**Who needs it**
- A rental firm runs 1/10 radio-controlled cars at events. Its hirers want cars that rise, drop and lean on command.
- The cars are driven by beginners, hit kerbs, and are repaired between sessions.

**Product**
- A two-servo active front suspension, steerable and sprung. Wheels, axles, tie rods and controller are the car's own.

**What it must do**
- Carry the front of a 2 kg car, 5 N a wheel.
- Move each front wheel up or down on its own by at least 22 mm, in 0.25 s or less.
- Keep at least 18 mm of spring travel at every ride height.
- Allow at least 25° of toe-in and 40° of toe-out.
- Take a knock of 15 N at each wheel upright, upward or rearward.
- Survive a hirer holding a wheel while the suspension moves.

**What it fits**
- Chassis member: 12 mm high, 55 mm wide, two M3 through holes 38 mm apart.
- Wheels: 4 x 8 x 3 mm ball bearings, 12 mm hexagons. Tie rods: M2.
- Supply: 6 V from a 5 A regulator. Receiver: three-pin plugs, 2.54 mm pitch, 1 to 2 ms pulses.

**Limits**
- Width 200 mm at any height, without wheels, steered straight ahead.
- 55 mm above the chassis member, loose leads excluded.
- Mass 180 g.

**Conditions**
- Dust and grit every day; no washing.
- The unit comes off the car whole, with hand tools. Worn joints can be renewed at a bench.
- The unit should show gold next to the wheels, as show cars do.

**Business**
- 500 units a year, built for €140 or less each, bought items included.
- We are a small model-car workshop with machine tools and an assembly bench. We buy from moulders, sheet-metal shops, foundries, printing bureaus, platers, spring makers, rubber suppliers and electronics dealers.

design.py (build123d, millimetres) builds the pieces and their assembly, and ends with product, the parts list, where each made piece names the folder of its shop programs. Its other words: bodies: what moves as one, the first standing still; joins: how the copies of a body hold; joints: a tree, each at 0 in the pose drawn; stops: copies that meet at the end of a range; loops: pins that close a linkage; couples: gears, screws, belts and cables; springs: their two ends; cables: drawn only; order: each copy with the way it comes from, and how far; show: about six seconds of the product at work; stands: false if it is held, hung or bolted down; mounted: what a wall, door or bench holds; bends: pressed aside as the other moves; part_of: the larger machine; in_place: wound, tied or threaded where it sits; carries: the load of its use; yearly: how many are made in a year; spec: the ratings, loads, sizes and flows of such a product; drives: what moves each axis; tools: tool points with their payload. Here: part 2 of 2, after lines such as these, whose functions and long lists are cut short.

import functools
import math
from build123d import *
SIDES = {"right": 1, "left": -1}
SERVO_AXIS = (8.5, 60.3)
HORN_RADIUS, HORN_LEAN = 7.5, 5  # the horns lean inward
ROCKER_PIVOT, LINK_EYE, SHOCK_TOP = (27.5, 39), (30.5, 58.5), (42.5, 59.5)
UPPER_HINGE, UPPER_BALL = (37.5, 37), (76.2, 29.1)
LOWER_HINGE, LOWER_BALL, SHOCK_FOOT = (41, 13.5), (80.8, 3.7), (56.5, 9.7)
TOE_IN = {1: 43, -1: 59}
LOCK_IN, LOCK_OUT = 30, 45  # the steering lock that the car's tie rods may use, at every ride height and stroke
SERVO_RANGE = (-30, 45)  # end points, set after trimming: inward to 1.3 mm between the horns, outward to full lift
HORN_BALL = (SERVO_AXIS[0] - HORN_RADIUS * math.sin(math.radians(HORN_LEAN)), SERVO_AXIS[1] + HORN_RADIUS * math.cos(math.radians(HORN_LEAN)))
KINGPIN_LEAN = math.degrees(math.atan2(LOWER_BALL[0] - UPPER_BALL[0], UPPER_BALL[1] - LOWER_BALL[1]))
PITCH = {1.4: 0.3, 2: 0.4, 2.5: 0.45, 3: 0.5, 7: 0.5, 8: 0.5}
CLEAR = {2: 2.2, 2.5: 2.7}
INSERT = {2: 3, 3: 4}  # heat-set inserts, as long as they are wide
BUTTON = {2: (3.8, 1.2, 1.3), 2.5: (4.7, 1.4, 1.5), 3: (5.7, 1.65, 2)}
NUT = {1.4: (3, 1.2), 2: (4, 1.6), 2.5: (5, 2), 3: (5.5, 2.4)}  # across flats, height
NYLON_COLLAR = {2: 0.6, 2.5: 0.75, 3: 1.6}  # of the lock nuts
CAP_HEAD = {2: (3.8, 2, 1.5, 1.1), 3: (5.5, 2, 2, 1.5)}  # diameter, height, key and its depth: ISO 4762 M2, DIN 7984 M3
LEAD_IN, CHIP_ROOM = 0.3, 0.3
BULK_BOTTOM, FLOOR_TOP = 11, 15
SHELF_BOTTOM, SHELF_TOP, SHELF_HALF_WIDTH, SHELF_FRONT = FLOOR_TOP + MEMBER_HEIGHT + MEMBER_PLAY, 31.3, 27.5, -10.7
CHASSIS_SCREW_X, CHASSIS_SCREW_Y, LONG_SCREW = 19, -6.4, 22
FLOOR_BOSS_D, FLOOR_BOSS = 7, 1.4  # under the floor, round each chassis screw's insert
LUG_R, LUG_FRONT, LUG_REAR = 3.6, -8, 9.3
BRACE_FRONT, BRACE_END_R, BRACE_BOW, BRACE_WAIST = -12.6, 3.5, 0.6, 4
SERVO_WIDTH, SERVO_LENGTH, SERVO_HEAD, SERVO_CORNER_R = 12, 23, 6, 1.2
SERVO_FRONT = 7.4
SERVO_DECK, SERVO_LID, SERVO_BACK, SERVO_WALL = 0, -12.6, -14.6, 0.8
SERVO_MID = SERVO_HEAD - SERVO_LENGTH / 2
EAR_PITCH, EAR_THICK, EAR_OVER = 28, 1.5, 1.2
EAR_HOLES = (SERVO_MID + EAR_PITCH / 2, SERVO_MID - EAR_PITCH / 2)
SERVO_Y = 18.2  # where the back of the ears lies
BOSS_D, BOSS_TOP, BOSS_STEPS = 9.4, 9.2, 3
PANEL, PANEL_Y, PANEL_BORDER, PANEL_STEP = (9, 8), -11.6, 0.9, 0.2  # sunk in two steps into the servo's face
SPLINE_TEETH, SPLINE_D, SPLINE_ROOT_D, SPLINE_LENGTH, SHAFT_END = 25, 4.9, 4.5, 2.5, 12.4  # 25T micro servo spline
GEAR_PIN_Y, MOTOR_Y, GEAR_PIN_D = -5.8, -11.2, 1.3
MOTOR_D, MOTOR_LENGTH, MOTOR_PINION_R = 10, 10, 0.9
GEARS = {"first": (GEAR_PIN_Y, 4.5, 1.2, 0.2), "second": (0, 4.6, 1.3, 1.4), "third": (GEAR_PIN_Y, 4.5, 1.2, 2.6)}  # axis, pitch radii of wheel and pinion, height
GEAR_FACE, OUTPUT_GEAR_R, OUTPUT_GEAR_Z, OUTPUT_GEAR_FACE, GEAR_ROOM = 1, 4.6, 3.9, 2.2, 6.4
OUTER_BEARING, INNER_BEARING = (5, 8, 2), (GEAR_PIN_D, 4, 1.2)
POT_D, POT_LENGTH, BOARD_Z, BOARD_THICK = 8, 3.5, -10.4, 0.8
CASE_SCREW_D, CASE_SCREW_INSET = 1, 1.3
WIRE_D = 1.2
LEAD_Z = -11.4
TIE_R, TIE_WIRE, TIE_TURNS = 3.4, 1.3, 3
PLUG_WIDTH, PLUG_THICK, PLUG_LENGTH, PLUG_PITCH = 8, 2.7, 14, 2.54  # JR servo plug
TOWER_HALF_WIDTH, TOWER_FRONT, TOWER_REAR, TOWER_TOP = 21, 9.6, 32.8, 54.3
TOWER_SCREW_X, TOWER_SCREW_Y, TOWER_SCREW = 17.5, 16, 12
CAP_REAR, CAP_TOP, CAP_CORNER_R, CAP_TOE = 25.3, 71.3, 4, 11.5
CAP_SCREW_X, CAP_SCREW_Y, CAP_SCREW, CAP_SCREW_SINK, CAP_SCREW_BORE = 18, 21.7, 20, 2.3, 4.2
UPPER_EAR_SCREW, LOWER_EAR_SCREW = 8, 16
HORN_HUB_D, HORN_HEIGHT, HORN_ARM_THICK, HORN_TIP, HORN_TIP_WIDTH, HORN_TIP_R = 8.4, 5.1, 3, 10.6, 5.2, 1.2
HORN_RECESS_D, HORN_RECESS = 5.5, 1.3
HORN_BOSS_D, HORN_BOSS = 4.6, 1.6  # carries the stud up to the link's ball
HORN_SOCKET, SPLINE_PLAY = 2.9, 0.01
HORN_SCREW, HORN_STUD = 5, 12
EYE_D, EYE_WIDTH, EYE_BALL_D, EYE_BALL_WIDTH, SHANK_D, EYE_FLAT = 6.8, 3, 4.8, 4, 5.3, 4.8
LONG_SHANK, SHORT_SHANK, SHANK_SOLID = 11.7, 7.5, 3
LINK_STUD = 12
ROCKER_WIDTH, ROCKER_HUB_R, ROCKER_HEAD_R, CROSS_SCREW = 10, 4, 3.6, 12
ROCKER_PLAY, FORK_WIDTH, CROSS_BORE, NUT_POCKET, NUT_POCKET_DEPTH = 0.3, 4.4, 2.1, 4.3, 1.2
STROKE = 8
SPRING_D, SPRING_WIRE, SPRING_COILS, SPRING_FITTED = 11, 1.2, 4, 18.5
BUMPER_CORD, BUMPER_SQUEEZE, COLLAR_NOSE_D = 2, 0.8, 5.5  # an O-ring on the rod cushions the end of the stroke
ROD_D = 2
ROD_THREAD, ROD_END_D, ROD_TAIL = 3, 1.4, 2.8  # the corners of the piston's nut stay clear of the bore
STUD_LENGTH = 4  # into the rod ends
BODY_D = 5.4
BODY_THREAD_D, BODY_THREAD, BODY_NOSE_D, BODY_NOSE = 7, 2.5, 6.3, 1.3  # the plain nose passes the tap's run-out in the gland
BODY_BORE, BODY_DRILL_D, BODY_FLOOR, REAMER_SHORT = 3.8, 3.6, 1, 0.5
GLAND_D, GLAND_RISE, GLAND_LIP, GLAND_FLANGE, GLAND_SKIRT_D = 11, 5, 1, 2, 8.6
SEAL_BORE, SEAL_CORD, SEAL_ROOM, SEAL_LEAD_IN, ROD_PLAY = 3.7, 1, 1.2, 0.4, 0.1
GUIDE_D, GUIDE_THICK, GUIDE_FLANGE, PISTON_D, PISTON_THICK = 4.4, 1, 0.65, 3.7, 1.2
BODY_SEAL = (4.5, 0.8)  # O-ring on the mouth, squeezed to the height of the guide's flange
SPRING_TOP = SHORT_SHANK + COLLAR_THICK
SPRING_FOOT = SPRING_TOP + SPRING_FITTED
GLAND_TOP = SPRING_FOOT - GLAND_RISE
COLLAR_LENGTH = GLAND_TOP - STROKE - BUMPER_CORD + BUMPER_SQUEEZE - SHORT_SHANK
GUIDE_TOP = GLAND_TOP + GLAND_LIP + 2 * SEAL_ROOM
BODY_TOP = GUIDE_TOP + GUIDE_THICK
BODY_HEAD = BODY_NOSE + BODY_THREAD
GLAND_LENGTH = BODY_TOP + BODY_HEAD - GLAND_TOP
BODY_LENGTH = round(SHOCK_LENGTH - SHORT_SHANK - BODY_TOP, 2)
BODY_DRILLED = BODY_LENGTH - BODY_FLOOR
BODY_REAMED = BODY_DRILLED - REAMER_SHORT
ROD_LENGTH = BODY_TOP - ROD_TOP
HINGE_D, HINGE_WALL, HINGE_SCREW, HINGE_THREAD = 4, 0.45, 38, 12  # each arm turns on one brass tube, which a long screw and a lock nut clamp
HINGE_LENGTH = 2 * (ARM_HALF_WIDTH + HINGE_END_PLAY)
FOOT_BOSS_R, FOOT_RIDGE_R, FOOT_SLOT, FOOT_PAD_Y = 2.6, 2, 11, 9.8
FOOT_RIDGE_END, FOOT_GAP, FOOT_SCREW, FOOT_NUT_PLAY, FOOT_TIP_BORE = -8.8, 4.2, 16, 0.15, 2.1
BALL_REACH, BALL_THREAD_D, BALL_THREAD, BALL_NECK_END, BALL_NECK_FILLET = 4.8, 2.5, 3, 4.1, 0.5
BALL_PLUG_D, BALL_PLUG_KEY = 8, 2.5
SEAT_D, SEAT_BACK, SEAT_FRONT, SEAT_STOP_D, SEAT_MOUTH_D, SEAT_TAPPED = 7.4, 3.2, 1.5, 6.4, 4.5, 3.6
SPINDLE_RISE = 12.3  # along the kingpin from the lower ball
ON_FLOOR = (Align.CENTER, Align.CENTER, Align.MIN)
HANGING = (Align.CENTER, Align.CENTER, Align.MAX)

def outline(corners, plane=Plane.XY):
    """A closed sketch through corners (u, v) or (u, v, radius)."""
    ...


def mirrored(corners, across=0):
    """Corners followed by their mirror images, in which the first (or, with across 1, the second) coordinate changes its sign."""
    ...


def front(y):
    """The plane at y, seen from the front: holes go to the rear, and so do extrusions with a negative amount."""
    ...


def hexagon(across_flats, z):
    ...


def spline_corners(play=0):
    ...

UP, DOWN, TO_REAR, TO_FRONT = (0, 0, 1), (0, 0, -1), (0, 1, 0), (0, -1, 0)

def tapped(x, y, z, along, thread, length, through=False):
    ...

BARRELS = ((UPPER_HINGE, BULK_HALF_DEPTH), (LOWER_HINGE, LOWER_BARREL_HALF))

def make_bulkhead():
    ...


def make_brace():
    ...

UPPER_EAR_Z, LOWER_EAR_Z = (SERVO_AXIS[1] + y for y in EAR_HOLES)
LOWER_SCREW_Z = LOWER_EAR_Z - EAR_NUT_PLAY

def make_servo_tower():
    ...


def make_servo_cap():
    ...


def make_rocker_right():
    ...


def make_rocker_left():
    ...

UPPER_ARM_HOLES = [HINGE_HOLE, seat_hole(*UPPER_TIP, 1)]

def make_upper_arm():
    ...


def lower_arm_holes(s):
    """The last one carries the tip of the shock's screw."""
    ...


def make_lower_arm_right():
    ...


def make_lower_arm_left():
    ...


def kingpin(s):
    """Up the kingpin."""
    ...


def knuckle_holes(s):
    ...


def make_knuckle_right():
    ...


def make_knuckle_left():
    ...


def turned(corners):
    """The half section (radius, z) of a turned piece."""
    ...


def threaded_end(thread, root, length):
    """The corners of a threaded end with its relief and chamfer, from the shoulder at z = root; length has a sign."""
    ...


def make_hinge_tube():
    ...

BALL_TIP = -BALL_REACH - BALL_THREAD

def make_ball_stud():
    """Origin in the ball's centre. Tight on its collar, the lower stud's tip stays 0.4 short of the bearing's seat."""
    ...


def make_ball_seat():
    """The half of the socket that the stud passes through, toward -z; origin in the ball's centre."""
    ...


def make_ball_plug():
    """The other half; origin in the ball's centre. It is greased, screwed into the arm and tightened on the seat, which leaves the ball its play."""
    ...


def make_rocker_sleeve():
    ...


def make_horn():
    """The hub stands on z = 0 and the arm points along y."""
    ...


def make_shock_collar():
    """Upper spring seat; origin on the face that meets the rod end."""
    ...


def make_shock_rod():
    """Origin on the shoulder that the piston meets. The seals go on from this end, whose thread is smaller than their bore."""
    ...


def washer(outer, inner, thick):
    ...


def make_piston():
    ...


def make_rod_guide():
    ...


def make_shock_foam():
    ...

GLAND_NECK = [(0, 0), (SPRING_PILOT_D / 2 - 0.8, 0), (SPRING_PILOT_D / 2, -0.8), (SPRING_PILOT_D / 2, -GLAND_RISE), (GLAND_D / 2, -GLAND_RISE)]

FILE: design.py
GLAND_SKIRT = [(GLAND_D / 2, 0.4 - GLAND_RISE - GLAND_FLANGE), (GLAND_D / 2 - 0.4, -GLAND_RISE - GLAND_FLANGE), (GLAND_SKIRT_D / 2, -GLAND_RISE - GLAND_FLANGE), (GLAND_SKIRT_D / 2, -GLAND_LENGTH), (0, -GLAND_LENGTH)]
GLAND_HOLE_D, GLAND_CORE_D, GLAND_FLOOR = ROD_D + 2 * ROD_PLAY, BODY_THREAD_D - PITCH[BODY_THREAD_D], BODY_HEAD + GUIDE_FLANGE - GLAND_LENGTH
GLAND_TAPPED = BODY_HEAD + GUIDE_FLANGE - 1.5 * PITCH[BODY_THREAD_D]  # the full thread ends two pitches sooner, 0.2 past the body's
GLAND_SEAL_BORE = [(ROD_D / 2 + SEAL_CORD, GLAND_FLOOR), (SEAL_BORE / 2, GLAND_FLOOR + SEAL_LEAD_IN), (SEAL_BORE / 2, -GLAND_LIP)]


def make_shock_gland():
    """Seal housing and lower spring seat, tightened by its knurled rim; origin on its top."""
    with BuildPart() as gland:
        revolve(turned([*GLAND_NECK, *GLAND_SKIRT]))
        with Locations(Location((0, 0, -GLAND_LENGTH), (180, 0, 0))):
            CounterBoreHole(GLAND_CORE_D / 2, BODY_THREAD_D / 2, GLAND_TAPPED, GLAND_LENGTH + GLAND_FLOOR)
        revolve(turned([(0, GLAND_FLOOR), *GLAND_SEAL_BORE, (0, -GLAND_LIP)]), mode=Mode.SUBTRACT)
        Hole(GLAND_HOLE_D / 2)
    return gland.part


BODY_MOUTH = [(0, 0), (BODY_NOSE_D / 2 - 0.1, 0), (BODY_NOSE_D / 2, -0.1), (BODY_NOSE_D / 2, -BODY_NOSE), (BODY_THREAD_D / 2, (BODY_NOSE_D - BODY_THREAD_D) / 2 - BODY_NOSE), (BODY_THREAD_D / 2, -BODY_HEAD)]
BODY_TUBE = [(BODY_D / 2, (BODY_D - BODY_THREAD_D) / 2 - BODY_HEAD), (BODY_D / 2, -BODY_LENGTH), *threaded_end(3, -BODY_LENGTH, -STUD_LENGTH)]


def make_shock_body():
    """Origin on its mouth."""
    with BuildPart() as body:
        revolve(turned([*BODY_MOUTH, *BODY_TUBE]))
        CounterBoreHole(BODY_DRILL_D / 2, BODY_BORE / 2, BODY_REAMED, BODY_DRILLED)
    return body.part


def make_spring():
    return washer(SPRING_D, SPRING_D - 2 * SPRING_WIRE, SPRING_FITTED)


# ================================================================ Bought pieces

def button_screw(thread, length):
    d, height, key = BUTTON[thread]
    with BuildPart() as screw:
        with BuildSketch(Plane.XZ):
            with BuildLine():
                Polyline((key * 0.62, height), (0, height), (0, -length), (thread * 0.38, -length), (thread / 2, thread * 0.12 - length), (thread / 2, 0), (d / 2, 0), (d / 2, height * 0.15))
                RadiusArc((key * 0.62, height), (d / 2, height * 0.15), d * 0.55)
            make_face()
        revolve()
        extrude(hexagon(key, height), amount=-0.65 * height, mode=Mode.SUBTRACT)
    return screw.part


def cap_screw(thread, length):
    d, height, key, socket = CAP_HEAD[thread]
    with BuildPart() as screw:
        revolve(turned([(0, height), (d / 2 - 0.2, height), (d / 2, height - 0.2), (d / 2, 0), (thread / 2, 0), (thread / 2, thread * 0.12 - length), (thread * 0.38, -length), (0, -length)]))
        extrude(hexagon(key, height), amount=-socket, mode=Mode.SUBTRACT)
    return screw.part


def nut(thread, locking=False):
    flats, height = NUT[thread]
    with BuildPart() as piece:
        extrude(hexagon(flats, 0), amount=height)
        revolve(turned([(0, 0), (flats / 2, 0), (flats * 0.6, flats * 0.07), (flats * 0.6, height - flats * 0.07), (flats / 2, height), (0, height)]), mode=Mode.INTERSECT)
        if locking:
            with Locations((0, 0, height)):
                Cone(flats * 0.475, flats * 0.4, NYLON_COLLAR[thread], align=ON_FLOOR)
        Hole(thread / 2)
    return piece.part


def insert(thread):
    with BuildPart() as bush:
        Cylinder(INSERT[thread] / 2, INSERT[thread], align=HANGING)
        Hole(thread / 2)
    return bush.part


def make_link_stud():
    with BuildPart() as stud:
        Cylinder(1.5, LINK_STUD, align=HANGING)
        chamfer(stud.edges().filter_by(GeomType.CIRCLE), 0.35)
    return stud.part


def rod_end(shank):
    """The ball's centre is the origin, its bore runs along y, and the shank points down."""
    with BuildPart() as body:
        revolve(turned([(0, -1), (SHANK_D / 2 - 0.6, -1), (SHANK_D / 2, -EYE_FLAT), (SHANK_D / 2, LEAD_IN - shank), (SHANK_D / 2 - LEAD_IN, -shank), (0, -shank)]))
        extrude(outline(mirrored([(EYE_WIDTH / 2, 0), (EYE_WIDTH / 2, -EYE_FLAT), (SHANK_D / 2 + 0.2, -EYE_FLAT - 1.6), (SHANK_D / 2 + 0.2, -shank - 1)]), Plane.YZ), amount=SHANK_D, both=True, mode=Mode.INTERSECT)
        revolve(outline([(0, -EYE_WIDTH / 2), (EYE_D / 2, -EYE_WIDTH / 2, 0.7), (EYE_D / 2, EYE_WIDTH / 2, 0.7), (0, EYE_WIDTH / 2)]), Axis.Y)
        Sphere(EYE_BALL_D / 2 + 0.03, rotation=(90, 0, 0), mode=Mode.SUBTRACT)
        with Locations((0, 0, -shank)):
            Cylinder(1.5, shank - max(SHANK_SOLID, shank - LINK_STUD / 2), align=ON_FLOOR, mode=Mode.SUBTRACT)
    return body.part


def make_rod_end_ball():
    with BuildPart() as ball:
        Sphere(EYE_BALL_D / 2, rotation=(90, 0, 0))
        Box(EYE_D, EYE_BALL_WIDTH, EYE_D, mode=Mode.INTERSECT)
        Cylinder(1, EYE_D, rotation=(90, 0, 0), mode=Mode.SUBTRACT)
    return ball.part


def o_ring(bore, cord):
    with BuildPart() as ring:
        Torus((bore + cord) / 2, cord / 2)
    return ring.part


CASE_SCREWS = [(sx * (SERVO_WIDTH / 2 - CASE_SCREW_INSET), SERVO_MID + sy * (SERVO_LENGTH / 2 - CASE_SCREW_INSET)) for sx in (1, -1) for sy in (1, -1)]
CASE_SCREW_TIP, CASE_SCREW_HEAD = 3, (1.8, 0.6)
DECK_THICK = 1.4
OUTER_BEARING_Z = GEAR_ROOM + 0.1


def case_section(z, inset=0):
    with BuildSketch(Plane.XY.offset(z)) as section:
        with Locations((0, SERVO_MID)):
            RectangleRounded(SERVO_WIDTH - 2 * inset, SERVO_LENGTH - 2 * inset, SERVO_CORNER_R)
        if inset:
            with Locations(*CASE_SCREWS):
                Circle(CASE_SCREW_INSET - 0.3, mode=Mode.SUBTRACT)
    return section.sketch


def make_servo_gear_cover():
    ear_end = EAR_HOLES[0] + EAR_OVER
    with BuildPart() as cover:
        extrude(case_section(SERVO_DECK), amount=SERVO_FRONT)
        chamfer(cover.faces().sort_by(Axis.Z)[-1].edges(), 0.9)
        with BuildSketch():
            with Locations((0, SERVO_MID)):
                RectangleRounded(SERVO_WIDTH, EAR_PITCH + 2 * EAR_OVER, 2)
            with Locations(*[(0, y + math.copysign(1, y)) for y in EAR_HOLES]):
                SlotCenterToCenter(2, CLEAR[2.5], rotation=90, mode=Mode.SUBTRACT)
        extrude(amount=EAR_THICK)
        for s in (1, -1):  # gussets of the upper ear
            extrude(outline([(SERVO_HEAD - 1.5, 1), (ear_end - 0.8, 1), (ear_end - 0.8, 3, 1), (SERVO_HEAD - 1.5, SERVO_FRONT - 1.2)], Plane.YZ.offset(s * (SERVO_WIDTH / 2 - 0.9))), amount=0.7, both=True)
        for n in range(BOSS_STEPS):  # the boss rises in rings
            r, top = BOSS_D / 2 + 0.35 * n, BOSS_TOP - n * (BOSS_TOP - SERVO_FRONT) / BOSS_STEPS
            revolve(turned([(0, GEAR_ROOM), (r, GEAR_ROOM), (r, top, 0.25), (0, top)]))
        for n in (0, 1):
            with BuildSketch(Plane.XY.offset(SERVO_FRONT)):
                with Locations((0, PANEL_Y)):
                    RectangleRounded(*(side - 2 * n * PANEL_BORDER for side in PANEL), PANEL_BORDER)
            extrude(amount=-(n + 1) * PANEL_STEP, mode=Mode.SUBTRACT)
        extrude(case_section(SERVO_DECK, SERVO_WALL), amount=GEAR_ROOM, mode=Mode.SUBTRACT)
        Cylinder(OUTER_BEARING[1] / 2, OUTER_BEARING_Z + OUTER_BEARING[2], align=ON_FLOOR, mode=Mode.SUBTRACT)
        Cylinder(OUTER_BEARING[0] / 2 + 0.2, BOSS_TOP, align=ON_FLOOR, mode=Mode.SUBTRACT)
        with Locations((0, GEAR_PIN_Y)):
            Cylinder(GEAR_PIN_D / 2, GEAR_ROOM + 0.5, align=ON_FLOOR, mode=Mode.SUBTRACT)
        with Locations(*CASE_SCREWS):
            Cylinder(CASE_SCREW_D / 2, CASE_SCREW_TIP + 0.6, align=ON_FLOOR, mode=Mode.SUBTRACT)
    return cover.part


def make_servo_case():
    with BuildPart() as case:
        extrude(case_section(SERVO_LID), amount=SERVO_DECK - SERVO_LID)
        chamfer([edge for face in case.faces().filter_by(Axis.Z) for edge in face.edges()], 0.15)
        extrude(case_section(SERVO_LID, SERVO_WALL), amount=-SERVO_LID - DECK_THICK, mode=Mode.SUBTRACT)
        with Locations((0, MOTOR_Y)):
            Hole(MOTOR_PINION_R + 0.4, DECK_THICK)
        with Locations((0, GEAR_PIN_Y)):
            Hole(GEAR_PIN_D / 2, 1)
        CounterBoreHole(GEAR_PIN_D / 2 + 0.4, INNER_BEARING[1] / 2, INNER_BEARING[2] - 0.1, DECK_THICK)
        with Locations(*CASE_SCREWS):
            Hole(CASE_SCREW_D / 2 + 0.05)
        with Locations((0, SERVO_HEAD, LEAD_Z)):
            Box(3 * WIRE_D + 1.2, 2 * SERVO_WALL + 0.2, 2 * (LEAD_Z - SERVO_LID), mode=Mode.SUBTRACT)
    return case.part


def make_servo_lid():
    with BuildPart() as lid:
        extrude(case_section(SERVO_BACK), amount=SERVO_LID - SERVO_BACK)
        chamfer(lid.faces().sort_by(Axis.Z)[0].edges(), 0.3)
        extrude(case_section(SERVO_LID, SERVO_WALL), amount=SERVO_BACK - SERVO_LID + SERVO_WALL, mode=Mode.SUBTRACT)
        with Locations(*[Location((x, y, SERVO_BACK), (180, 0, 0)) for x, y in CASE_SCREWS]):
            CounterBoreHole(CASE_SCREW_D / 2 + 0.05, CASE_SCREW_HEAD[0] / 2 + 0.05, CASE_SCREW_HEAD[1])
    return lid.part


def make_servo_case_screw():
    with BuildPart() as screw:
        with Locations((0, 0, SERVO_BACK)):
            Cylinder(CASE_SCREW_HEAD[0] / 2, CASE_SCREW_HEAD[1], align=ON_FLOOR)
            Cylinder(CASE_SCREW_D / 2, CASE_SCREW_TIP - SERVO_BACK, align=ON_FLOOR)
            Box(1.2, 0.3, 0.6, mode=Mode.SUBTRACT)
            Box(0.3, 1.2, 0.6, mode=Mode.SUBTRACT)
    return screw.part


def make_servo_motor():
    with BuildPart() as motor:
        with Locations((0, MOTOR_Y, -DECK_THICK)):
            Cylinder(MOTOR_D / 2 - 0.1, MOTOR_LENGTH, align=HANGING)
            fillet(motor.edges().filter_by(GeomType.CIRCLE), 0.4)
            Hole(0.53, MOTOR_LENGTH - 1)
    return motor.part


def make_servo_pinion():
    """The motor's shaft with its pinion; the servo's gears are drawn to their pitch circles"""
    with BuildPart() as pinion:
        with Locations((0, MOTOR_Y, GEARS["first"][3])):
            Cylinder(MOTOR_PINION_R - 0.02, GEAR_FACE, align=ON_FLOOR)
            Cylinder(0.5, MOTOR_LENGTH, align=HANGING)
    return pinion.part


def servo_gear(name):
    y, wheel, pinion, z = GEARS[name]
    top = OUTPUT_GEAR_Z + OUTPUT_GEAR_FACE + 0.2 if name == "third" else z + 2 * GEAR_FACE + 0.3
    with BuildPart() as gear:
        with Locations((0, y, z)):
            Cylinder(wheel - 0.02, GEAR_FACE, align=ON_FLOOR)
            Cylinder(pinion - 0.02, top - z, align=ON_FLOOR)
            Hole(GEAR_PIN_D / 2 + 0.02)
    return gear.part


def make_servo_gear_pin():
    with BuildPart() as pin:
        with Locations((0, GEAR_PIN_Y, -1)):
            Cylinder(GEAR_PIN_D / 2, GEAR_ROOM + 1.5, align=ON_FLOOR)
    return pin.part


def make_servo_output():
    """Output gear and splined shaft, with the spindle that turns the potentiometer."""
    spline_end = SHAFT_END - HORN_SOCKET + SPLINE_LENGTH
    with BuildPart() as output:
        revolve(turned([(0, -DECK_THICK - POT_LENGTH + 0.8), (GEAR_PIN_D / 2, -DECK_THICK - POT_LENGTH + 0.8), (GEAR_PIN_D / 2, OUTPUT_GEAR_Z), (OUTPUT_GEAR_R - 0.02, OUTPUT_GEAR_Z), (OUTPUT_GEAR_R - 0.02, OUTPUT_GEAR_Z + OUTPUT_GEAR_FACE),
                        (OUTER_BEARING[0] / 2 - 0.01, OUTPUT_GEAR_Z + OUTPUT_GEAR_FACE), (OUTER_BEARING[0] / 2 - 0.01, BOSS_TOP), (SPLINE_ROOT_D / 2 - 0.05, BOSS_TOP), (SPLINE_ROOT_D / 2 - 0.05, SHAFT_END), (0, SHAFT_END)]))
        extrude(outline(spline_corners(), Plane.XY.offset(BOSS_TOP)), amount=spline_end - BOSS_TOP - 0.1)
        with Locations((0, 0, SHAFT_END)):
            Hole(1, HORN_SCREW + 0.5)
    return output.part


def make_servo_potentiometer():
    with BuildPart() as pot:
        with Locations((0, 0, -DECK_THICK)):
            Cylinder(POT_D / 2, POT_LENGTH, align=HANGING)
            Hole(GEAR_PIN_D / 2 + 0.03, POT_LENGTH - 0.7)
        with Locations(*[(k * 2, -POT_D / 2 + 1.2, BOARD_Z + BOARD_THICK) for k in (-1, 0, 1)]):  # its three legs stand on the board
            Box(0.6, 0.3, -DECK_THICK - POT_LENGTH - BOARD_Z - BOARD_THICK + 0.1, align=ON_FLOOR)
    return pot.part


def make_servo_board():
    with BuildPart() as board:
        with Locations((0, -1.2, BOARD_Z)):
            Box(SERVO_WIDTH - 2 * SERVO_WALL, 9.4, BOARD_THICK, align=ON_FLOOR)
        with Locations((-2, 0.8, BOARD_Z + BOARD_THICK), (2.2, 0.8, BOARD_Z + BOARD_THICK)):  # controller and motor bridge
            Box(3, 3, 0.9, align=ON_FLOOR)
        with Locations((3.4, -2, BOARD_Z)):  # supply capacitor
            Box(1.6, 3.2, 1.4, align=HANGING)
    return board.part


def make_servo_grommet():
    with BuildPart() as grommet:
        with Locations((0, SERVO_HEAD + 0.5, LEAD_Z)):
            Box(3 * WIRE_D + 1.2, 2.8, 2 * (LEAD_Z - SERVO_LID))
            Box(3 * WIRE_D + 0.1, 3, WIRE_D + 0.1, mode=Mode.SUBTRACT)
    return grommet.part


def make_plug_housing():
    """The wires enter at z = 0; two bevels key it."""
    with BuildPart() as housing:
        w, t = PLUG_WIDTH / 2, PLUG_THICK / 2
        extrude(outline(mirrored([(w, -t), (w, t - 0.6), (w - 0.6, t)])), amount=PLUG_LENGTH)
        with GridLocations(PLUG_PITCH, 0, 3, 1):
            Box(1.6, 1.6, PLUG_LENGTH - 1, align=ON_FLOOR, mode=Mode.SUBTRACT)
            Box(0.9, 0.9, PLUG_LENGTH, align=ON_FLOOR, mode=Mode.SUBTRACT)
        with Locations(*[(k * PLUG_PITCH, -t, PLUG_LENGTH / 2) for k in (-1, 0, 1)]):  # latch windows
            Box(1.5, 1.4, 1.8, mode=Mode.SUBTRACT)
        with Locations(*[(k * PLUG_PITCH / 2, -t, PLUG_LENGTH / 2 - 2.5) for k in (-1, 1)]):
            Box(0.4, 0.6, 3.2, mode=Mode.SUBTRACT)
    return housing.part


def make_plug_contact():
    with BuildPart() as contact:
        with Locations((0, 0, 2)):
            Box(1.6, 1.6, PLUG_LENGTH - 3, align=ON_FLOOR)
        with Locations((0, -0.8, PLUG_LENGTH / 2)):
            Box(1.4, 0.7, 1.7)
        with Locations((0, 0, PLUG_LENGTH - 1)):
            Box(0.7, 0.7, 6, align=HANGING, mode=Mode.SUBTRACT)
    return contact.part


def make_twist_tie():
    with BuildPart() as tie:
        with Locations(*[(0, 0, (turn - (TIE_TURNS - 1) / 2) * TIE_WIRE * 0.9) for turn in range(TIE_TURNS)]):
            Torus(TIE_R, TIE_WIRE / 2)
    return tie.part


# ================================================================ Places

def at(s, point, y=0):
    return Vector(s * point[0], y, point[1])


def aimed(origin, z_dir):
    """A place whose z runs along z_dir."""
    z_dir = Vector(z_dir).normalized()
    return Plane(origin, x_dir=(1, 0, 0) if abs(z_dir.Y) > 0.99 else Vector(0, 1, 0).cross(z_dir), z_dir=z_dir).location


def shock_axis(s):
    return (at(s, SHOCK_TOP) - at(s, SHOCK_FOOT)).normalized()


def shock_point(s, station):
    return at(s, SHOCK_TOP) - shock_axis(s) * station


def on_shock(s, station):
    return aimed(shock_point(s, station), shock_axis(s))


def link_axis(s):
    return (at(s, LINK_EYE) - at(s, HORN_BALL)).normalized()


def on_servo(s, z=0, turn=0):
    return front(SERVO_Y).location * Pos(s * SERVO_AXIS[0], SERVO_AXIS[1], z) * Rot(0, 0, s * turn)


def on_knuckle(s):
    return Location(at(s, LOWER_BALL) + kingpin(s) * SPINDLE_RISE, kingpin(s), -s * TOE_IN[s])


# Each lead is folded into a hank behind the tower: its way from the grommet to the plug, the plug's axis, and the tie's place and axis
LEADS = {1: [(10.5, 32.5, 74), (12.5, 37, 71), (13, 37.5, 62), (13, 37, 53), (11.5, 40, 46), (11.5, 42, 53), (14, 40.5, 62)],
         -1: [(-3, 31, 69), (2.5, 32.5, 74.5), (7, 35, 77.5), (11.5, 37, 76.5), (14.5, 38, 73), (18.5, 38, 67), (21, 38, 62), (24, 40, 60), (24.5, 42, 64), (20, 41.5, 69), (16, 40, 74), (13, 41.5, 80), (12.5, 41.5, 85), (9.5, 43.5, 87.5),
              (8.5, 43.5, 83), (11, 42, 78), (14.5, 40, 73), (17.5, 40.5, 67), (20, 39.5, 62), (22, 36, 64), (19, 37, 69), (15.5, 38, 74)]}
PLUGS = {1: ((13.5, 45, 65.5), (-0.3, 0.4, 0.87)), -1: ((11, 38, 77.5), (-0.72, 0.45, 0.5))}
TIES = {1: ((14, 39, 62), UP), -1: ((15, 39, 73.5), (-0.55, 0, 0.83))}


def on_plug(s):
    origin, axis = (Vector(v) for v in PLUGS[s])
    return Plane(origin, x_dir=Vector(0.1, 1, -0.2).cross(axis), z_dir=axis).location


R, L = SIDES.values()
BOTH = (R, L)
HORN_Z = SHAFT_END - HORN_SOCKET
HORN_BACK = SERVO_Y - HORN_Z - HORN_HEIGHT + HORN_ARM_THICK

if __name__ == "__main__":
    horn, sleeve, upper_arm, hinge_tube, hinge_screw = make_horn(), make_rocker_sleeve(), make_upper_arm(), make_hinge_tube(), cap_screw(3, HINGE_SCREW)
    ball_stud, ball_seat, ball_plug = make_ball_stud(), make_ball_seat(), make_ball_plug()
    collar, rod, piston, guide, foam, gland, body, spring = make_shock_collar(), make_shock_rod(), make_piston(), make_rod_guide(), make_shock_foam(), make_shock_gland(), make_shock_body(), make_spring()
    long_end, short_end, eye_ball, link_stud, rod_seal = rod_end(LONG_SHANK), rod_end(SHORT_SHANK), make_rod_end_ball(), make_link_stud(), o_ring(ROD_D, SEAL_CORD)
    long_screw, cross_screw, case_screw, big_insert, lock_nut = button_screw(3, LONG_SCREW), button_screw(2, CROSS_SCREW), make_servo_case_screw(), insert(3), nut(2, locking=True)
    tips = [(s, ball, way) for s in BOTH for ball, way in ((UPPER_BALL, 1), (LOWER_BALL, -1))]

    assembly = Compound(children=[
        Pos(0, 0, 0) * make_bulkhead(),  # Bulkhead-1
        Pos(0, BRACE_FRONT, ROCKER_PIVOT[1]) * make_brace(),  # Brace-1
        Pos(0, 0, 0) * make_servo_tower(),  # Servo tower-1
        Pos(0, 0, 0) * make_servo_cap(),  # Servo cap-1
        *[aimed(at(s, ROCKER_PIVOT, LUG_REAR), TO_REAR) * big_insert for s in BOTH],  # Pivot insert
        *[aimed((s * CHASSIS_SCREW_X, CHASSIS_SCREW_Y, BULK_BOTTOM - FLOOR_BOSS), DOWN) * big_insert for s in BOTH],  # Floor insert
        *[Pos(s * CAP_SCREW_X, CAP_SCREW_Y, TOWER_TOP) * insert(2) for s in BOTH],  # Cap insert
        *[Pos(s * CHASSIS_SCREW_X, CHASSIS_SCREW_Y, SHELF_TOP) * long_screw for s in BOTH],  # Chassis screw
        *[aimed((s * TOWER_SCREW_X, TOWER_SCREW_Y, SHELF_BOTTOM), DOWN) * button_screw(3, TOWER_SCREW) for s in BOTH],  # Tower screw
        *[Pos(s * CAP_SCREW_X, CAP_SCREW_Y, CAP_TOP - CAP_SCREW_SINK) * cap_screw(2, CAP_SCREW) for s in BOTH],  # Cap screw
        *[aimed((s * SERVO_AXIS[0], SERVO_Y - EAR_THICK, UPPER_EAR_Z), TO_FRONT) * button_screw(2.5, UPPER_EAR_SCREW) for s in BOTH],  # Upper ear screw
        *[aimed((s * SERVO_AXIS[0], TOWER_FRONT, LOWER_SCREW_Z), TO_FRONT) * button_screw(2.5, LOWER_EAR_SCREW) for s in BOTH],  # Lower ear screw
        *[aimed((s * SERVO_AXIS[0], SERVO_Y, LOWER_SCREW_Z), TO_REAR) * Rot(0, 0, 30) * nut(2.5, locking=True) for s in BOTH],  # Ear nut
        *[on_servo(s) * make_servo_gear_cover() for s in BOTH],  # Servo gear cover
        *[on_servo(s) * make_servo_case() for s in BOTH],  # Servo case
        *[on_servo(s) * make_servo_lid() for s in BOTH],  # Servo lid
        *[on_servo(s) * Pos(place) * case_screw for s in BOTH for place in CASE_SCREWS],  # Servo case screw
        *[on_servo(s) * make_servo_motor() for s in BOTH],  # Servo motor
        *[on_servo(s) * make_servo_pinion() for s in BOTH],  # Servo pinion
        *[on_servo(s) * servo_gear("first") for s in BOTH],  # Servo first gear
        *[on_servo(s) * servo_gear("second") for s in BOTH],  # Servo second gear
        *[on_servo(s) * servo_gear("third") for s in BOTH],  # Servo third gear
        *[on_servo(s) * make_servo_gear_pin() for s in BOTH],  # Servo gear pin
        *[on_servo(s, 0, HORN_LEAN) * make_servo_output() for s in BOTH],  # Servo output
        *[on_servo(s, OUTER_BEARING_Z) * washer(OUTER_BEARING[1], OUTER_BEARING[0] + 0.02, OUTER_BEARING[2]) for s in BOTH],  # Servo outer bearing
        *[on_servo(s, 0.1 - INNER_BEARING[2]) * washer(INNER_BEARING[1], INNER_BEARING[0] + 0.04, INNER_BEARING[2]) for s in BOTH],  # Servo inner bearing
        *[on_servo(s) * make_servo_potentiometer() for s in BOTH],  # Servo potentiometer
        *[on_servo(s) * make_servo_board() for s in BOTH],  # Servo board
        *[on_servo(s) * make_servo_grommet() for s in BOTH],  # Servo grommet
        *[on_plug(s) * make_plug_housing() for s in BOTH],  # Plug housing
        *[on_plug(s) * Pos(pin * PLUG_PITCH, 0) * make_plug_contact() for s in BOTH for pin in (-1, 0, 1)],  # Plug contact
        *[aimed(*TIES[s]) * make_twist_tie() for s in BOTH],  # Twist tie
        *[on_servo(s, HORN_Z, HORN_LEAN) * horn for s in BOTH],  # Horn
        *[on_servo(s, HORN_Z + HORN_HEIGHT - HORN_RECESS) * button_screw(2, HORN_SCREW) for s in BOTH],  # Horn screw
        *[aimed(at(s, HORN_BALL, HORN_BACK), TO_REAR) * button_screw(2, HORN_STUD) for s in BOTH],  # Horn stud
        *[aimed(at(s, HORN_BALL, -EYE_BALL_WIDTH / 2), TO_FRONT) * lock_nut for s in BOTH],  # Lock nut
        *[aimed(at(s, eye), link_axis(s) * way) * long_end for s in BOTH for eye, way in ((HORN_BALL, -1), (LINK_EYE, 1))],  # Link rod end
        *[Pos(at(s, eye)) * eye_ball for s in BOTH for eye in (HORN_BALL, LINK_EYE)],  # Link ball
        *[aimed(at(s, HORN_BALL) + link_axis(s) * (LONG_SHANK + LINK_STUD / 2), link_axis(s)) * link_stud for s in BOTH],  # Link stud
        Pos(at(R, ROCKER_PIVOT)) * make_rocker_right(),  # Right rocker-1
        Pos(at(L, ROCKER_PIVOT)) * make_rocker_left(),  # Left rocker-1
        *[aimed(at(s, ROCKER_PIVOT, LUG_FRONT), TO_REAR) * sleeve for s in BOTH],  # Rocker sleeve
        *[aimed(at(s, ROCKER_PIVOT, BRACE_FRONT), TO_FRONT) * long_screw for s in BOTH],  # Pivot screw
        *[aimed(at(s, eye, -ROCKER_WIDTH / 2), TO_FRONT) * cross_screw for s in BOTH for eye in (LINK_EYE, SHOCK_TOP)],  # Cross screw
        *[aimed(at(s, eye, ROCKER_WIDTH / 2 - NUT_POCKET_DEPTH), TO_REAR) * lock_nut for s in BOTH for eye in (LINK_EYE, SHOCK_TOP)],  # Cross nut
        *[aimed(at(s, eye), shock_axis(s) * way) * short_end for s in BOTH for eye, way in ((SHOCK_TOP, 1), (SHOCK_FOOT, -1))],  # Shock rod end
        *[Pos(at(s, eye)) * eye_ball for s in BOTH for eye in (SHOCK_TOP, SHOCK_FOOT)],  # Shock ball
        *[on_shock(s, SHORT_SHANK) * collar for s in BOTH],  # Shock collar
        *[on_shock(s, BODY_TOP) * rod for s in BOTH],  # Shock rod
        *[on_shock(s, BODY_TOP + PISTON_THICK) * piston for s in BOTH],  # Piston
        *[on_shock(s, BODY_TOP + PISTON_THICK + NUT[ROD_END_D][1]) * nut(ROD_END_D) for s in BOTH],  # Piston nut
        *[on_shock(s, BODY_TOP) * guide for s in BOTH],  # Rod guide
        *[on_shock(s, BODY_TOP + BODY_DRILLED) * foam for s in BOTH],  # Shock foam
        *[on_shock(s, SHORT_SHANK + COLLAR_LENGTH + BUMPER_CORD / 2) * o_ring(ROD_D, BUMPER_CORD) for s in BOTH],  # Bumper
        *[on_shock(s, station) * rod_seal for s in BOTH for station in (GUIDE_TOP - SEAL_ROOM / 2, GLAND_TOP + GLAND_LIP + SEAL_ROOM / 2)],  # Rod seal
        *[on_shock(s, BODY_TOP - GUIDE_FLANGE / 2) * o_ring(*BODY_SEAL) for s in BOTH],  # Body seal
        *[on_shock(s, GLAND_TOP) * gland for s in BOTH],  # Shock gland
        *[on_shock(s, BODY_TOP) * body for s in BOTH],  # Shock body
        *[on_shock(s, SPRING_FOOT) * spring for s in BOTH],  # Spring
        *[aimed(at(s, SHOCK_FOOT, FOOT_PAD_Y), TO_REAR) * cap_screw(2, FOOT_SCREW) for s in BOTH],  # Foot screw
        *[aimed(at(s, SHOCK_FOOT, -EYE_BALL_WIDTH / 2), TO_FRONT) * Rot(0, 0, 30) * lock_nut for s in BOTH],  # Foot nut
        *[Pos(at(s, UPPER_HINGE)) * Rot(0, 0, 90 - 90 * s) * upper_arm for s in BOTH],  # Upper arm
        Pos(at(R, LOWER_HINGE)) * make_lower_arm_right(),  # Right lower arm-1
        Pos(at(L, LOWER_HINGE)) * make_lower_arm_left(),  # Left lower arm-1
        *[aimed(at(s, point, -HINGE_LENGTH / 2), TO_REAR) * hinge_tube for s in BOTH for point, _ in BARRELS],  # Hinge tube
        *[aimed(at(s, point, -HINGE_LENGTH / 2), TO_FRONT) * hinge_screw for s in BOTH for point, _ in BARRELS],  # Hinge screw
        *[aimed(at(s, point, HINGE_LENGTH / 2), TO_REAR) * nut(3, locking=True) for s in BOTH for point, _ in BARRELS],  # Hinge nut
        *[aimed(at(s, ball), (0, 0, way)) * ball_seat for s, ball, way in tips],  # Ball seat
        *[aimed(at(s, ball), (0, 0, way)) * ball_plug for s, ball, way in tips],  # Ball plug
        *[aimed(at(s, ball), kingpin(s) * way) * ball_stud for s, ball, way in tips],  # Ball stud
        on_knuckle(R) * make_knuckle_right(),  # Right knuckle-1
        on_knuckle(L) * make_knuckle_left(),  # Left knuckle-1
    ])

# ================================================================ Product

GREY, GOLD, SILVER, BLACK, BLACK_ANODISED = "#8c8d90 plastic", "gold", "aluminium", "black plastic", "#1c1c1e metal"
SERVO = "digital micro servo 23 x 12, aluminium case, coreless motor, steel spur gearbox, 6 V 2 A, 0.55 N m"
PLUG = "JR servo plug, 3 contacts at 2.54 mm, 3 A"
LONG_ROD_END, SHORT_ROD_END = "aluminium rod end M3 x 11.7 with steel ball, bore 2", "aluminium rod end M3 x 7.5 with steel ball, bore 2"
SERVO_PARTS = {  # material, finish, grams: 20 g with lead and plug
    "Servo gear cover": ("aluminium", "#d8c050 metal", 2), "Servo case": ("aluminium", "#d8c050 metal", 2.6), "Servo lid": ("aluminium", "#d8c050 metal", 0.75),
    "Servo motor": ("steel", "nickel", 4.5), "Servo pinion": ("brass", "brass", 0.1), "Servo first gear": ("brass", "brass", 0.55), "Servo second gear": ("steel", "steel", 0.55),
    "Servo third gear": ("steel", "steel", 0.55), "Servo gear pin": ("steel", "steel", 0.08), "Servo output": ("steel", "steel", 1.95), "Servo outer bearing": ("bearing steel", "steel", 0.35),
    "Servo inner bearing": ("bearing steel", "steel", 0.1), "Servo potentiometer": ("PBT", BLACK, 0.5), "Servo board": ("FR4", "green plastic", 0.4), "Servo grommet": ("rubber", "black rubber", 0.05),
    "Servo case screw": ("steel", "steel", 0.12),
}
GEAR_TRAIN = [("third gear", "Servo third gear", GEAR_PIN_Y, OUTPUT_GEAR_R / GEARS["third"][2]), ("second gear", "Servo second gear", 0, GEARS["third"][1] / GEARS["second"][2]),
              ("first gear", "Servo first gear", GEAR_PIN_Y, GEARS["second"][1] / GEARS["first"][2]), ("motor", "Servo pinion", MOTOR_Y, GEARS["first"][1] / MOTOR_PINION_R)]  # 254 : 1 in all


def thread(male, d, start, end):
    return {"male": male, "d": d, "pitch": PITCH[d], "from": [0, 0, start], "to": [0, 0, end]}


def threads_of(holes):
    return [{"male": False, "d": h["tap"], "pitch": PITCH[h["tap"]], "from": list(h["at"]), "to": list(Vector(h["at"]) + Vector(h["along"]) * h["tap_depth"])} for h in holes if h["tap"]]


def made(folder, material, finish, threads=()):
    return {"folder": folder, "material": material, "finish": finish, **({"threads": list(threads)} if threads else {})}


def small_button(length, finish="nickel"):
    return {"bought": f"button head socket screw M2x{length}, class 10.9", "material": "alloy steel", "finish": finish, "threads": [thread(True, 2, 0, -length)]}


def forming(d, length):
    return {"bought": f"thread-forming screw for plastics, hexagon socket button head, {d} x {length}", "material": "stainless steel", "finish": "stainless steel", "threads": [{**thread(True, d, 0, -length), "pitch": -2 * PITCH[d]}]}


def standard(name):
    return {"bought": name, "finish": "stainless steel"}


pieces = {
    "Bulkhead": made("bulkhead", "PA12", GREY),
    "Brace": made("brace", "PA12", GREY),
    "Servo tower": made("servo_tower", "PA12", GREY),
    "Servo cap": made("servo_cap", "PA12", GREY),
    "Right rocker": made("rocker_right", "PA12", GREY),
    "Left rocker": made("rocker_left", "PA12", GREY),
    "Upper arm": made("upper_arm", "ABS", GOLD, threads_of(UPPER_ARM_HOLES)),
    "Right lower arm": made("lower_arm_right", "ABS", GOLD, threads_of(lower_arm_holes(R))),
    "Left lower arm": made("lower_arm_left", "ABS", GOLD, threads_of(lower_arm_holes(L))),
    "Right knuckle": made("knuckle_right", "brass CC754S", GOLD, threads_of(knuckle_holes(R))),
    "Left knuckle": made("knuckle_left", "brass CC754S", GOLD, threads_of(knuckle_holes(L))),
    "Hinge tube": made("hinge_tube", "brass C260", "brass"),
    "Ball stud": made("ball_stud", "alloy steel 42CrMo4", "nickel", [thread(True, BALL_THREAD_D, -BALL_REACH, BALL_TIP)]),
    "Ball seat": made("ball_seat", "acetal (POM)", BLACK),
    "Ball plug": made("ball_plug", "aluminium 6061-T6", BLACK_ANODISED, [thread(True, BALL_PLUG_D, SEAT_BACK, 0)]),
    "Rocker sleeve": made("rocker_sleeve", "brass C360", "brass"),
    "Horn": made("horn", "aluminium 6061-T6", BLACK_ANODISED, threads_of([tapped(0, HORN_RADIUS, HORN_HEIGHT + HORN_BOSS, DOWN, 2, HORN_ARM_THICK + HORN_BOSS)])),
    "Shock collar": made("shock_collar", "aluminium 6061-T6", SILVER, [thread(True, 3, 0, STUD_LENGTH), thread(False, 2, -COLLAR_LENGTH, ROD_THREAD - COLLAR_LENGTH)]),
    "Shock rod": made("shock_rod", "stainless steel 303", "stainless steel", [thread(True, 2, ROD_LENGTH, ROD_LENGTH - ROD_THREAD), thread(True, ROD_END_D, -PISTON_THICK, -ROD_TAIL)]),
    "Piston": made("piston", "acetal (POM)", "white plastic"),
    "Rod guide": made("rod_guide", "acetal (POM)", "white plastic"),
    "Shock foam": made("shock_foam", "foam", "black foam"),
    "Shock gland": made("shock_gland", "aluminium 6061-T6", SILVER, [thread(False, BODY_THREAD_D, -GLAND_LENGTH, GLAND_TAPPED - GLAND_LENGTH)]),
    "Shock body": made("shock_body", "aluminium 6061-T6", "polished aluminium", [thread(True, BODY_THREAD_D, -BODY_NOSE, -BODY_HEAD), thread(True, 3, -BODY_LENGTH, -BODY_LENGTH - STUD_LENGTH)]),
    "Spring": made("spring", "spring steel", "nickel"),
    **{name: {"bought": SERVO, "material": material, "finish": finish, "grams": grams} for name, (material, finish, grams) in SERVO_PARTS.items()},
    "Plug housing": {"bought": PLUG, "material": "PA6", "finish": BLACK, "grams": 0.2},
    "Plug contact": {"bought": PLUG, "material": "brass", "finish": "gold", "grams": 0.1},
    "Twist tie": {"bought": "plastic-covered twist tie", "material": "PVC", "finish": BLACK, "grams": 0.2},
    "Link rod end": {"bought": LONG_ROD_END, "material": "aluminium", "finish": SILVER, "grams": 0.55, "threads": [thread(False, 3, -LONG_SHANK, LINK_STUD / 2 - LONG_SHANK)]},
    "Link ball": {"bought": LONG_ROD_END, "material": "steel", "finish": "chrome", "grams": 0.35},
    "Shock rod end": {"bought": SHORT_ROD_END, "material": "aluminium", "finish": SILVER, "grams": 0.35, "threads": [thread(False, 3, -SHORT_SHANK, -SHANK_SOLID)]},
    "Shock ball": {"bought": SHORT_ROD_END, "material": "steel", "finish": "chrome", "grams": 0.35},
    "Link stud": standard(f"ROD M3x{LINK_STUD}"),
    "Rod seal": {"bought": f"ORING {ROD_D}x{SEAL_CORD}", "material": "rubber NBR", "finish": "black rubber"},
    "Bumper": {"bought": f"ORING {ROD_D}x{BUMPER_CORD}", "material": "rubber NBR", "finish": "black rubber"},
    "Body seal": {"bought": "ORING {}x{}".format(*BODY_SEAL), "material": "rubber NBR", "finish": "black rubber"},
    **{f"{place} insert": {"bought": f"INSERT M{d}x{INSERT[d]}", "finish": "brass"} for place, d in (("Pivot", 3), ("Floor", 3), ("Cap", 2))},
    # The chassis screws are loose until the car's cross member fills the window; the member is not drawn
    "Chassis screw": standard(f"ISO7380 M3x{LONG_SCREW}"),
    "Pivot screw": standard(f"ISO7380 M3x{LONG_SCREW}"),
    "Tower screw": forming(3, TOWER_SCREW),
    "Upper ear screw": forming(2.5, UPPER_EAR_SCREW),
    "Lower ear screw": standard(f"ISO7380 M2.5x{LOWER_EAR_SCREW}"),
    "Ear nut": standard("ISO10511 M2.5"),
    "Hinge screw": {**standard(f"low-head socket screw M3x{HINGE_SCREW}, head as DIN 7984"), "material": "stainless steel", "threads": [thread(True, 3, HINGE_THREAD - HINGE_SCREW, -HINGE_SCREW)]},
    "Hinge nut": standard("ISO10511 M3"),
    "Cap screw": standard(f"ISO4762 M2x{CAP_SCREW}"),
    "Foot screw": standard(f"ISO4762 M2x{FOOT_SCREW}"),
    "Foot nut": standard("ISO10511 M2"),
    "Cross screw": small_button(CROSS_SCREW),
    "Cross nut": standard("ISO10511 M2"),
    "Horn stud": small_button(HORN_STUD),
    "Horn screw": small_button(HORN_SCREW, "blackened steel"),
    "Lock nut": standard("ISO10511 M2"),
    "Piston nut": {**standard(f"hexagon nut DIN 934 M{ROD_END_D}"), "material": "stainless steel", "threads": [thread(False, ROD_END_D, 0, NUT[ROD_END_D][1])]},
}
pieces["Servo output"]["threads"] = [thread(False, 2, SHAFT_END, SHAFT_END - HORN_SCREW)]

bodies, joints, loops, couples, stops, bends, joins, springs, drives, tools, carries = {"frame": ["Bulkhead-1"]}, [], [], [], [], [], [], [], [], [], []
tower_steps, corner_steps, linkage_steps = [], [], []

for k, (side, s) in enumerate(SIDES.items(), 1):
    def one(*names):
        return [f"{name}-{k}" for name in names]

    def first(*names):
        return [f"{name}-{2 * k - 1}" for name in names]

    def second(*names):
        return [f"{name}-{2 * k}" for name in names]

    def put(copies, way, travel=30, **more):
        return {"put": copies, "from": list(way), "travel": travel, **more}

    def hinge(name, on, moves, point, **more):
        return {"name": f"{side} {name}", "type": "hinge", "on": on, "moves": f"{side} {moves}", "at": list(at(s, point)), "axis": [0, s, 0], **more}

    rocker, lower_arm, knuckle = (f"{side.title()} {name}-1" for name in ("rocker", "lower arm", "knuckle"))
    up_shock, up_kingpin, full_lock = shock_axis(s), kingpin(s), {f"{side} steer.turn": TOE_IN[s] - LOCK_IN}
    bodies |= {
        f"{side} horn": one("Servo output", "Horn", "Horn screw", "Horn stud", "Lock nut") + first("Link ball"),
        f"{side} link": first("Link rod end") + second("Link rod end") + one("Link stud"),
        f"{side} rocker": [rocker] + first("Cross screw", "Cross nut", "Shock ball") + second("Cross screw", "Cross nut", "Link ball"),
        f"{side} shock rod": one("Shock collar", "Shock rod", "Bumper", "Piston", "Piston nut") + first("Shock rod end"),
        f"{side} shock body": one("Shock body", "Shock gland", "Rod guide", "Body seal", "Shock foam", "Spring") + first("Rod seal") + second("Rod seal", "Shock rod end"),
        f"{side} lower arm": [lower_arm] + one("Foot screw", "Foot nut") + second("Shock ball", "Ball seat", "Ball plug"),
        f"{side} upper arm": one("Upper arm") + first("Ball seat", "Ball plug"),
        f"{side} knuckle": [knuckle] + first("Ball stud") + second("Ball stud"),
    }
    # The passive hinges have no range of their own: they follow the servo and the shock through the closed linkage
    joints += [
        hinge("servo", "frame", "horn", SERVO_AXIS, range=list(SERVO_RANGE), after={**full_lock, f"{side} shock": 0}),
        hinge("link eye", f"{side} horn", "link", HORN_BALL),
        hinge("rocker pivot", "frame", "rocker", ROCKER_PIVOT),
        hinge("shock eye", f"{side} rocker", "shock rod", SHOCK_TOP),
        {"name": f"{side} shock", "type": "slide", "on": f"{side} shock rod", "moves": f"{side} shock body", "at": list(shock_point(s, BODY_TOP)), "axis": list(up_shock), "range": [0, STROKE], "after": full_lock},
        hinge("lower hinge", "frame", "lower arm", LOWER_HINGE),
        hinge("upper hinge", "frame", "upper arm", UPPER_HINGE),
        {"name": f"{side} steer", "type": "ball", "on": f"{side} lower arm", "moves": f"{side} knuckle", "at": list(at(s, LOWER_BALL)), "axis": list(up_kingpin * s), "range": {"turn": [0, TOE_IN[s] + LOCK_OUT]}},
    ]
    loops += [
        {"between": [f"{side} link", f"{side} rocker"], "at": list(at(s, LINK_EYE)), "axis": [0, 1, 0]},
        {"between": [f"{side} shock body", f"{side} lower arm"], "at": list(at(s, SHOCK_FOOT)), "axis": [0, 1, 0]},
        {"between": [f"{side} knuckle", f"{side} upper arm"], "type": "ball", "at": list(at(s, UPPER_BALL)), "axis": list(up_kingpin)},
    ]
    driver, driver_copy = "servo", "Servo output"
    for gear, copy, y, ratio in GEAR_TRAIN:
        bodies[f"{side} {gear}"] = one(copy)
        joints.append(hinge(gear, "frame", gear, (SERVO_AXIS[0], SERVO_AXIS[1] + y)))
        couples.append({"follows": f"{side} {gear}", "drive": f"{side} {driver}", "ratio": -ratio, "between": one(copy, driver_copy), "unit": True})
        driver, driver_copy = gear, copy
    stops += [{"joint": f"{side} shock", "at": 0, "between": one("Piston", "Rod guide")}, {"joint": f"{side} shock", "at": STROKE, "between": one("Bumper", "Shock gland")}]
    bends.append(one("Bumper", "Shock gland"))
    locked = [first("Ball stud") + [knuckle], second("Ball stud") + [knuckle], first("Ball plug") + one("Upper arm"), second("Ball plug") + [lower_arm],
              one("Link stud") + second("Link rod end"), one("Shock rod", "Shock collar"), one("Piston nut", "Shock rod"), one("Shock foam", "Shock body")]
    joins += [[*copies, "glue"] for copies in locked]  # a low-strength cyanoacrylate locker that is safe on ABS; the pivot and horn screws get it too
    joins += [[tube, "Bulkhead-1", "press"] for tube in first("Hinge tube") + second("Hinge tube")]
    springs.append({"copy": f"Spring-{k}", "from": [f"{side} shock body", list(shock_point(s, SPRING_FOOT))], "to": [f"{side} shock rod", list(shock_point(s, SPRING_TOP))]})
    drives.append({"joint": f"{side} servo", "by": one("Servo case", "Servo output"), "rated": 0.18, "peak": 0.55, "speed": 700, "brake": False})
    tools.append({"on": knuckle, "at": list(on_knuckle(s).position), "payload_kg": 0.5})  # a quarter of a 2 kg car
    carries.append({"on": [knuckle], "newtons": 5, "way": [0, 0, 1]})

    tower_steps.append(put(one(*list(SERVO_PARTS)[:-1]) + [f"Servo case screw-{4 * k - n}" for n in range(4)], UP, 40))
    arm_groups = [{"group": f"{side} {name}", "steps": [
        {"put": [arm]}, put(which("Ball seat"), (0, 0, way), 12),
        put(which("Ball stud"), (0, 0, way), 20, turn={"at": list(at(s, ball)), "axis": [0, s, 0], "angle": KINGPIN_LEAN}), put(which("Ball plug"), (0, 0, way), 12)]}
        for name, arm, which, ball, way in (("upper set", f"Upper arm-{k}", first, UPPER_BALL, 1), ("lower set", lower_arm, second, LOWER_BALL, -1))]
    corner_steps += [
        *arm_groups,
        {"group": f"{side} corner", "steps": [{"put": [f"@{side} lower set"]}, put(one("Foot nut"), UP, 12), put([knuckle], up_kingpin), put([f"@{side} upper set"], up_kingpin)]},
        put([f"@{side} corner"], (s, 0, 0), 40),
        *[put(first(name) + second(name), way, 40) for name, way in (("Hinge tube", TO_FRONT), ("Hinge screw", TO_FRONT), ("Hinge nut", TO_REAR))],
        # The bare rod is held in a collet while its collar is tightened, and by the collar from then on. The body is filled to the brim
        # with 30 weight silicone oil and bleeds through its thread as it closes with the rod out, so that no air is left; the oil is not drawn
        {"group": f"{side} cylinder", "steps": [{"put": one("Shock body")}, put(one("Shock foam"), up_shock, 20), put(second("Shock rod end", "Shock ball"), -up_shock, 15)]},
        {"group": f"{side} coilover", "steps": [
            {"put": one("Shock rod")}, put(one("Shock collar"), up_shock, 10), put(first("Shock rod end", "Shock ball"), up_shock, 15),
            *[put(copy, -up_shock) for copy in (one("Bumper"), one("Spring"), one("Shock gland"), second("Rod seal"), first("Rod seal"), one("Rod guide"), one("Body seal"), one("Piston"), one("Piston nut"))],
            put([f"@{side} cylinder"], -up_shock)]},
        put([f"@{side} coilover"], up_shock, 60), put(one("Foot screw"), TO_REAR),
        put([rocker], UP, 40), put(one("Rocker sleeve"), TO_FRONT, 20), put(second("Cross screw"), TO_FRONT), put(second("Cross nut"), TO_REAR, 15),
    ]
    linkage_steps += [
        {"group": f"{side} horn set", "steps": [{"put": one("Horn")}, put(one("Horn stud"), TO_REAR, 20)]},
        put([f"@{side} horn set"], TO_FRONT), put(one("Horn screw"), TO_FRONT),
        {"group": f"{side} link set", "steps": [{"put": one("Link stud")}, put(first("Link rod end", "Link ball"), -link_axis(s), 15), put(second("Link rod end", "Link ball"), link_axis(s), 15)]},
        put([f"@{side} link set"], TO_FRONT, turn={"at": list(at(s, HORN_BALL)), "axis": [0, -s, 0], "angle": 45}),
        put(first("Cross screw"), TO_FRONT), put(first("Cross nut"), TO_REAR, 15), put(one("Lock nut"), TO_FRONT),
    ]


def lead(s):
    """The three wires of a flat servo lead, side by side from the board through the grommet to the plug's contacts."""
    servo, plug = Plane(on_servo(s)), Plane(on_plug(s))
    way = [servo.from_local_coords((0, y, LEAD_Z)) for y in (SERVO_HEAD - 2.5, SERVO_HEAD + 2)] + [Vector(point) for point in LEADS[s]] + [plug.from_local_coords((0, 0, z)) for z in (-0.5, 2)]
    heading = [servo.y_dir] * 2 + [((b - a).normalized() + (c - b).normalized()).normalized() for a, b, c in zip(way[1:-3], way[2:-2], way[3:-1])] + [plug.z_dir] * 2
    across = [servo.x_dir]
    for ahead in heading[1:-2]:
        across.append((across[-1] - ahead * across[-1].dot(ahead)).normalized())
    across += [plug.x_dir * math.copysign(PLUG_PITCH / WIRE_D, plug.x_dir.dot(across[-1]))] * 2
    return [{"d": WIRE_D, "finish": "black rubber", "through": [["frame", list(point + side * wire * WIRE_D), list(ahead)] for point, ahead, side in zip(way, heading, across)]} for wire in (-1, 0, 1)]


def motor_wires(s):
    servo = Plane(on_servo(s))
    ends = (((MOTOR_Y + 3, -DECK_THICK - MOTOR_LENGTH), (0, 0.6, -0.8)), ((MOTOR_Y + 5, SERVO_LID + 0.3), (0, 1, 0)), ((MOTOR_Y + 8, BOARD_Z), (0, 0.7, 0.7)))
    return [{"d": 0.5, "finish": finish, "through": [["frame", list(servo.from_local_coords((x, *point))), list(servo.from_local_coords(ahead) - servo.origin)] for point, ahead in ends]}
            for x, finish in ((1, "red rubber"), (-1, "black rubber"))]


def pair(name, way):
    return {"put": [f"{name}-1", f"{name}-2"], "from": list(way), "travel": 35}


def ride(right, left, steer=0, stroke=0, seconds=0.6):
    move = {"right servo": right, "left servo": left}
    for side, s in SIDES.items():
        move |= {f"{side} shock": stroke, f"{side} steer.turn": TOE_IN[s] + s * steer}
    return {"move": move, "seconds": seconds}


LOW, HIGH = SERVO_RANGE
KNOCK = 15  # N: a wheel meets a step with three times its load
joins += [[f"{place} insert-{n}", piece, "press"] for place, piece in (("Pivot", "Bulkhead-1"), ("Floor", "Bulkhead-1"), ("Cap", "Servo tower-1")) for n in (1, 2)]

product = {
    "name": "Two-servo active front suspension for a 1/10 model car",
    "yearly": 500,
    "pieces": pieces,
    "bodies": bodies,
    "joins": joins,
    "joints": joints,
    "loops": loops,
    "couples": couples,
    "stops": stops,
    "bends": bends,
    "springs": springs,
    "drives": drives,
    "tools": tools,
    "carries": carries,
    # Supply: 6 V from the car's 5 A regulator, on the middle contact of each plug; 2 A a servo at stall, on 26 AWG wires.
    # Each lead (ground, plus, 50 Hz pulse) ends on its servo's board, whose bridge feeds the motor by two wires and
    # whose controller reads the potentiometer. There is no brake; the car's switch cuts both drives.
    "cables": [wire for s in BOTH for wire in lead(s) + motor_wires(s)],
    "order": [
        {"put": ["Bulkhead-1"]},
        pair("Pivot insert", TO_REAR), pair("Floor insert", DOWN),
        {"group": "servo set", "steps": [{"put": ["Servo tower-1"]}, pair("Cap insert", UP), pair("Ear nut", UP), *tower_steps, pair("Lower ear screw", TO_FRONT), {"put": ["Servo cap-1"], "from": list(UP), "travel": 30}, pair("Cap screw", UP), pair("Upper ear screw", TO_FRONT)]},
        {"put": ["@servo set"], "from": list(UP), "travel": 30}, pair("Tower screw", DOWN),
        *corner_steps,
        {"put": ["Brace-1"], "from": list(TO_FRONT), "travel": 20}, pair("Pivot screw", TO_FRONT),
        *linkage_steps,  # the horns go on the tooth nearest to upright, with the servos held at neutral
        pair("Chassis screw", UP),
        # The plugs come crimped on the servos' leads; here they are laid in their places
        *[{"put": [f"Plug housing-{k}", *[f"Plug contact-{3 * k - n}" for n in range(3)]], "from": list(PLUGS[s][1]), "travel": 20} for k, s in enumerate(BOTH, 1)],
        {"put": ["Twist tie-1", "Twist tie-2"], "in_place": "wound"},
    ],
    "show": [ride(0, 0), ride(HIGH, HIGH), ride(LOW, LOW, seconds=0.8), ride(HIGH, LOW, -LOCK_IN, seconds=0.8), ride(LOW, HIGH, LOCK_IN, seconds=1),
             ride(LOW, LOW, LOCK_IN), ride(LOW, LOW, LOCK_IN, STROKE, 0.4), ride(LOW, LOW, seconds=0.4), ride(0, 0)],
    "stands": False,
    "mounted": ["Bulkhead-1"],
    "part_of": "1/10 radio-controlled car",
    "spec": {"grams": 150, "volts": 6,
             "loads": [{"on": f"{side.title()} knuckle-1", "newtons": KNOCK, "way": list(way), "at": list(on_knuckle(s).position)} for side, s in SIDES.items() for way in (TO_REAR, UP)]},
}
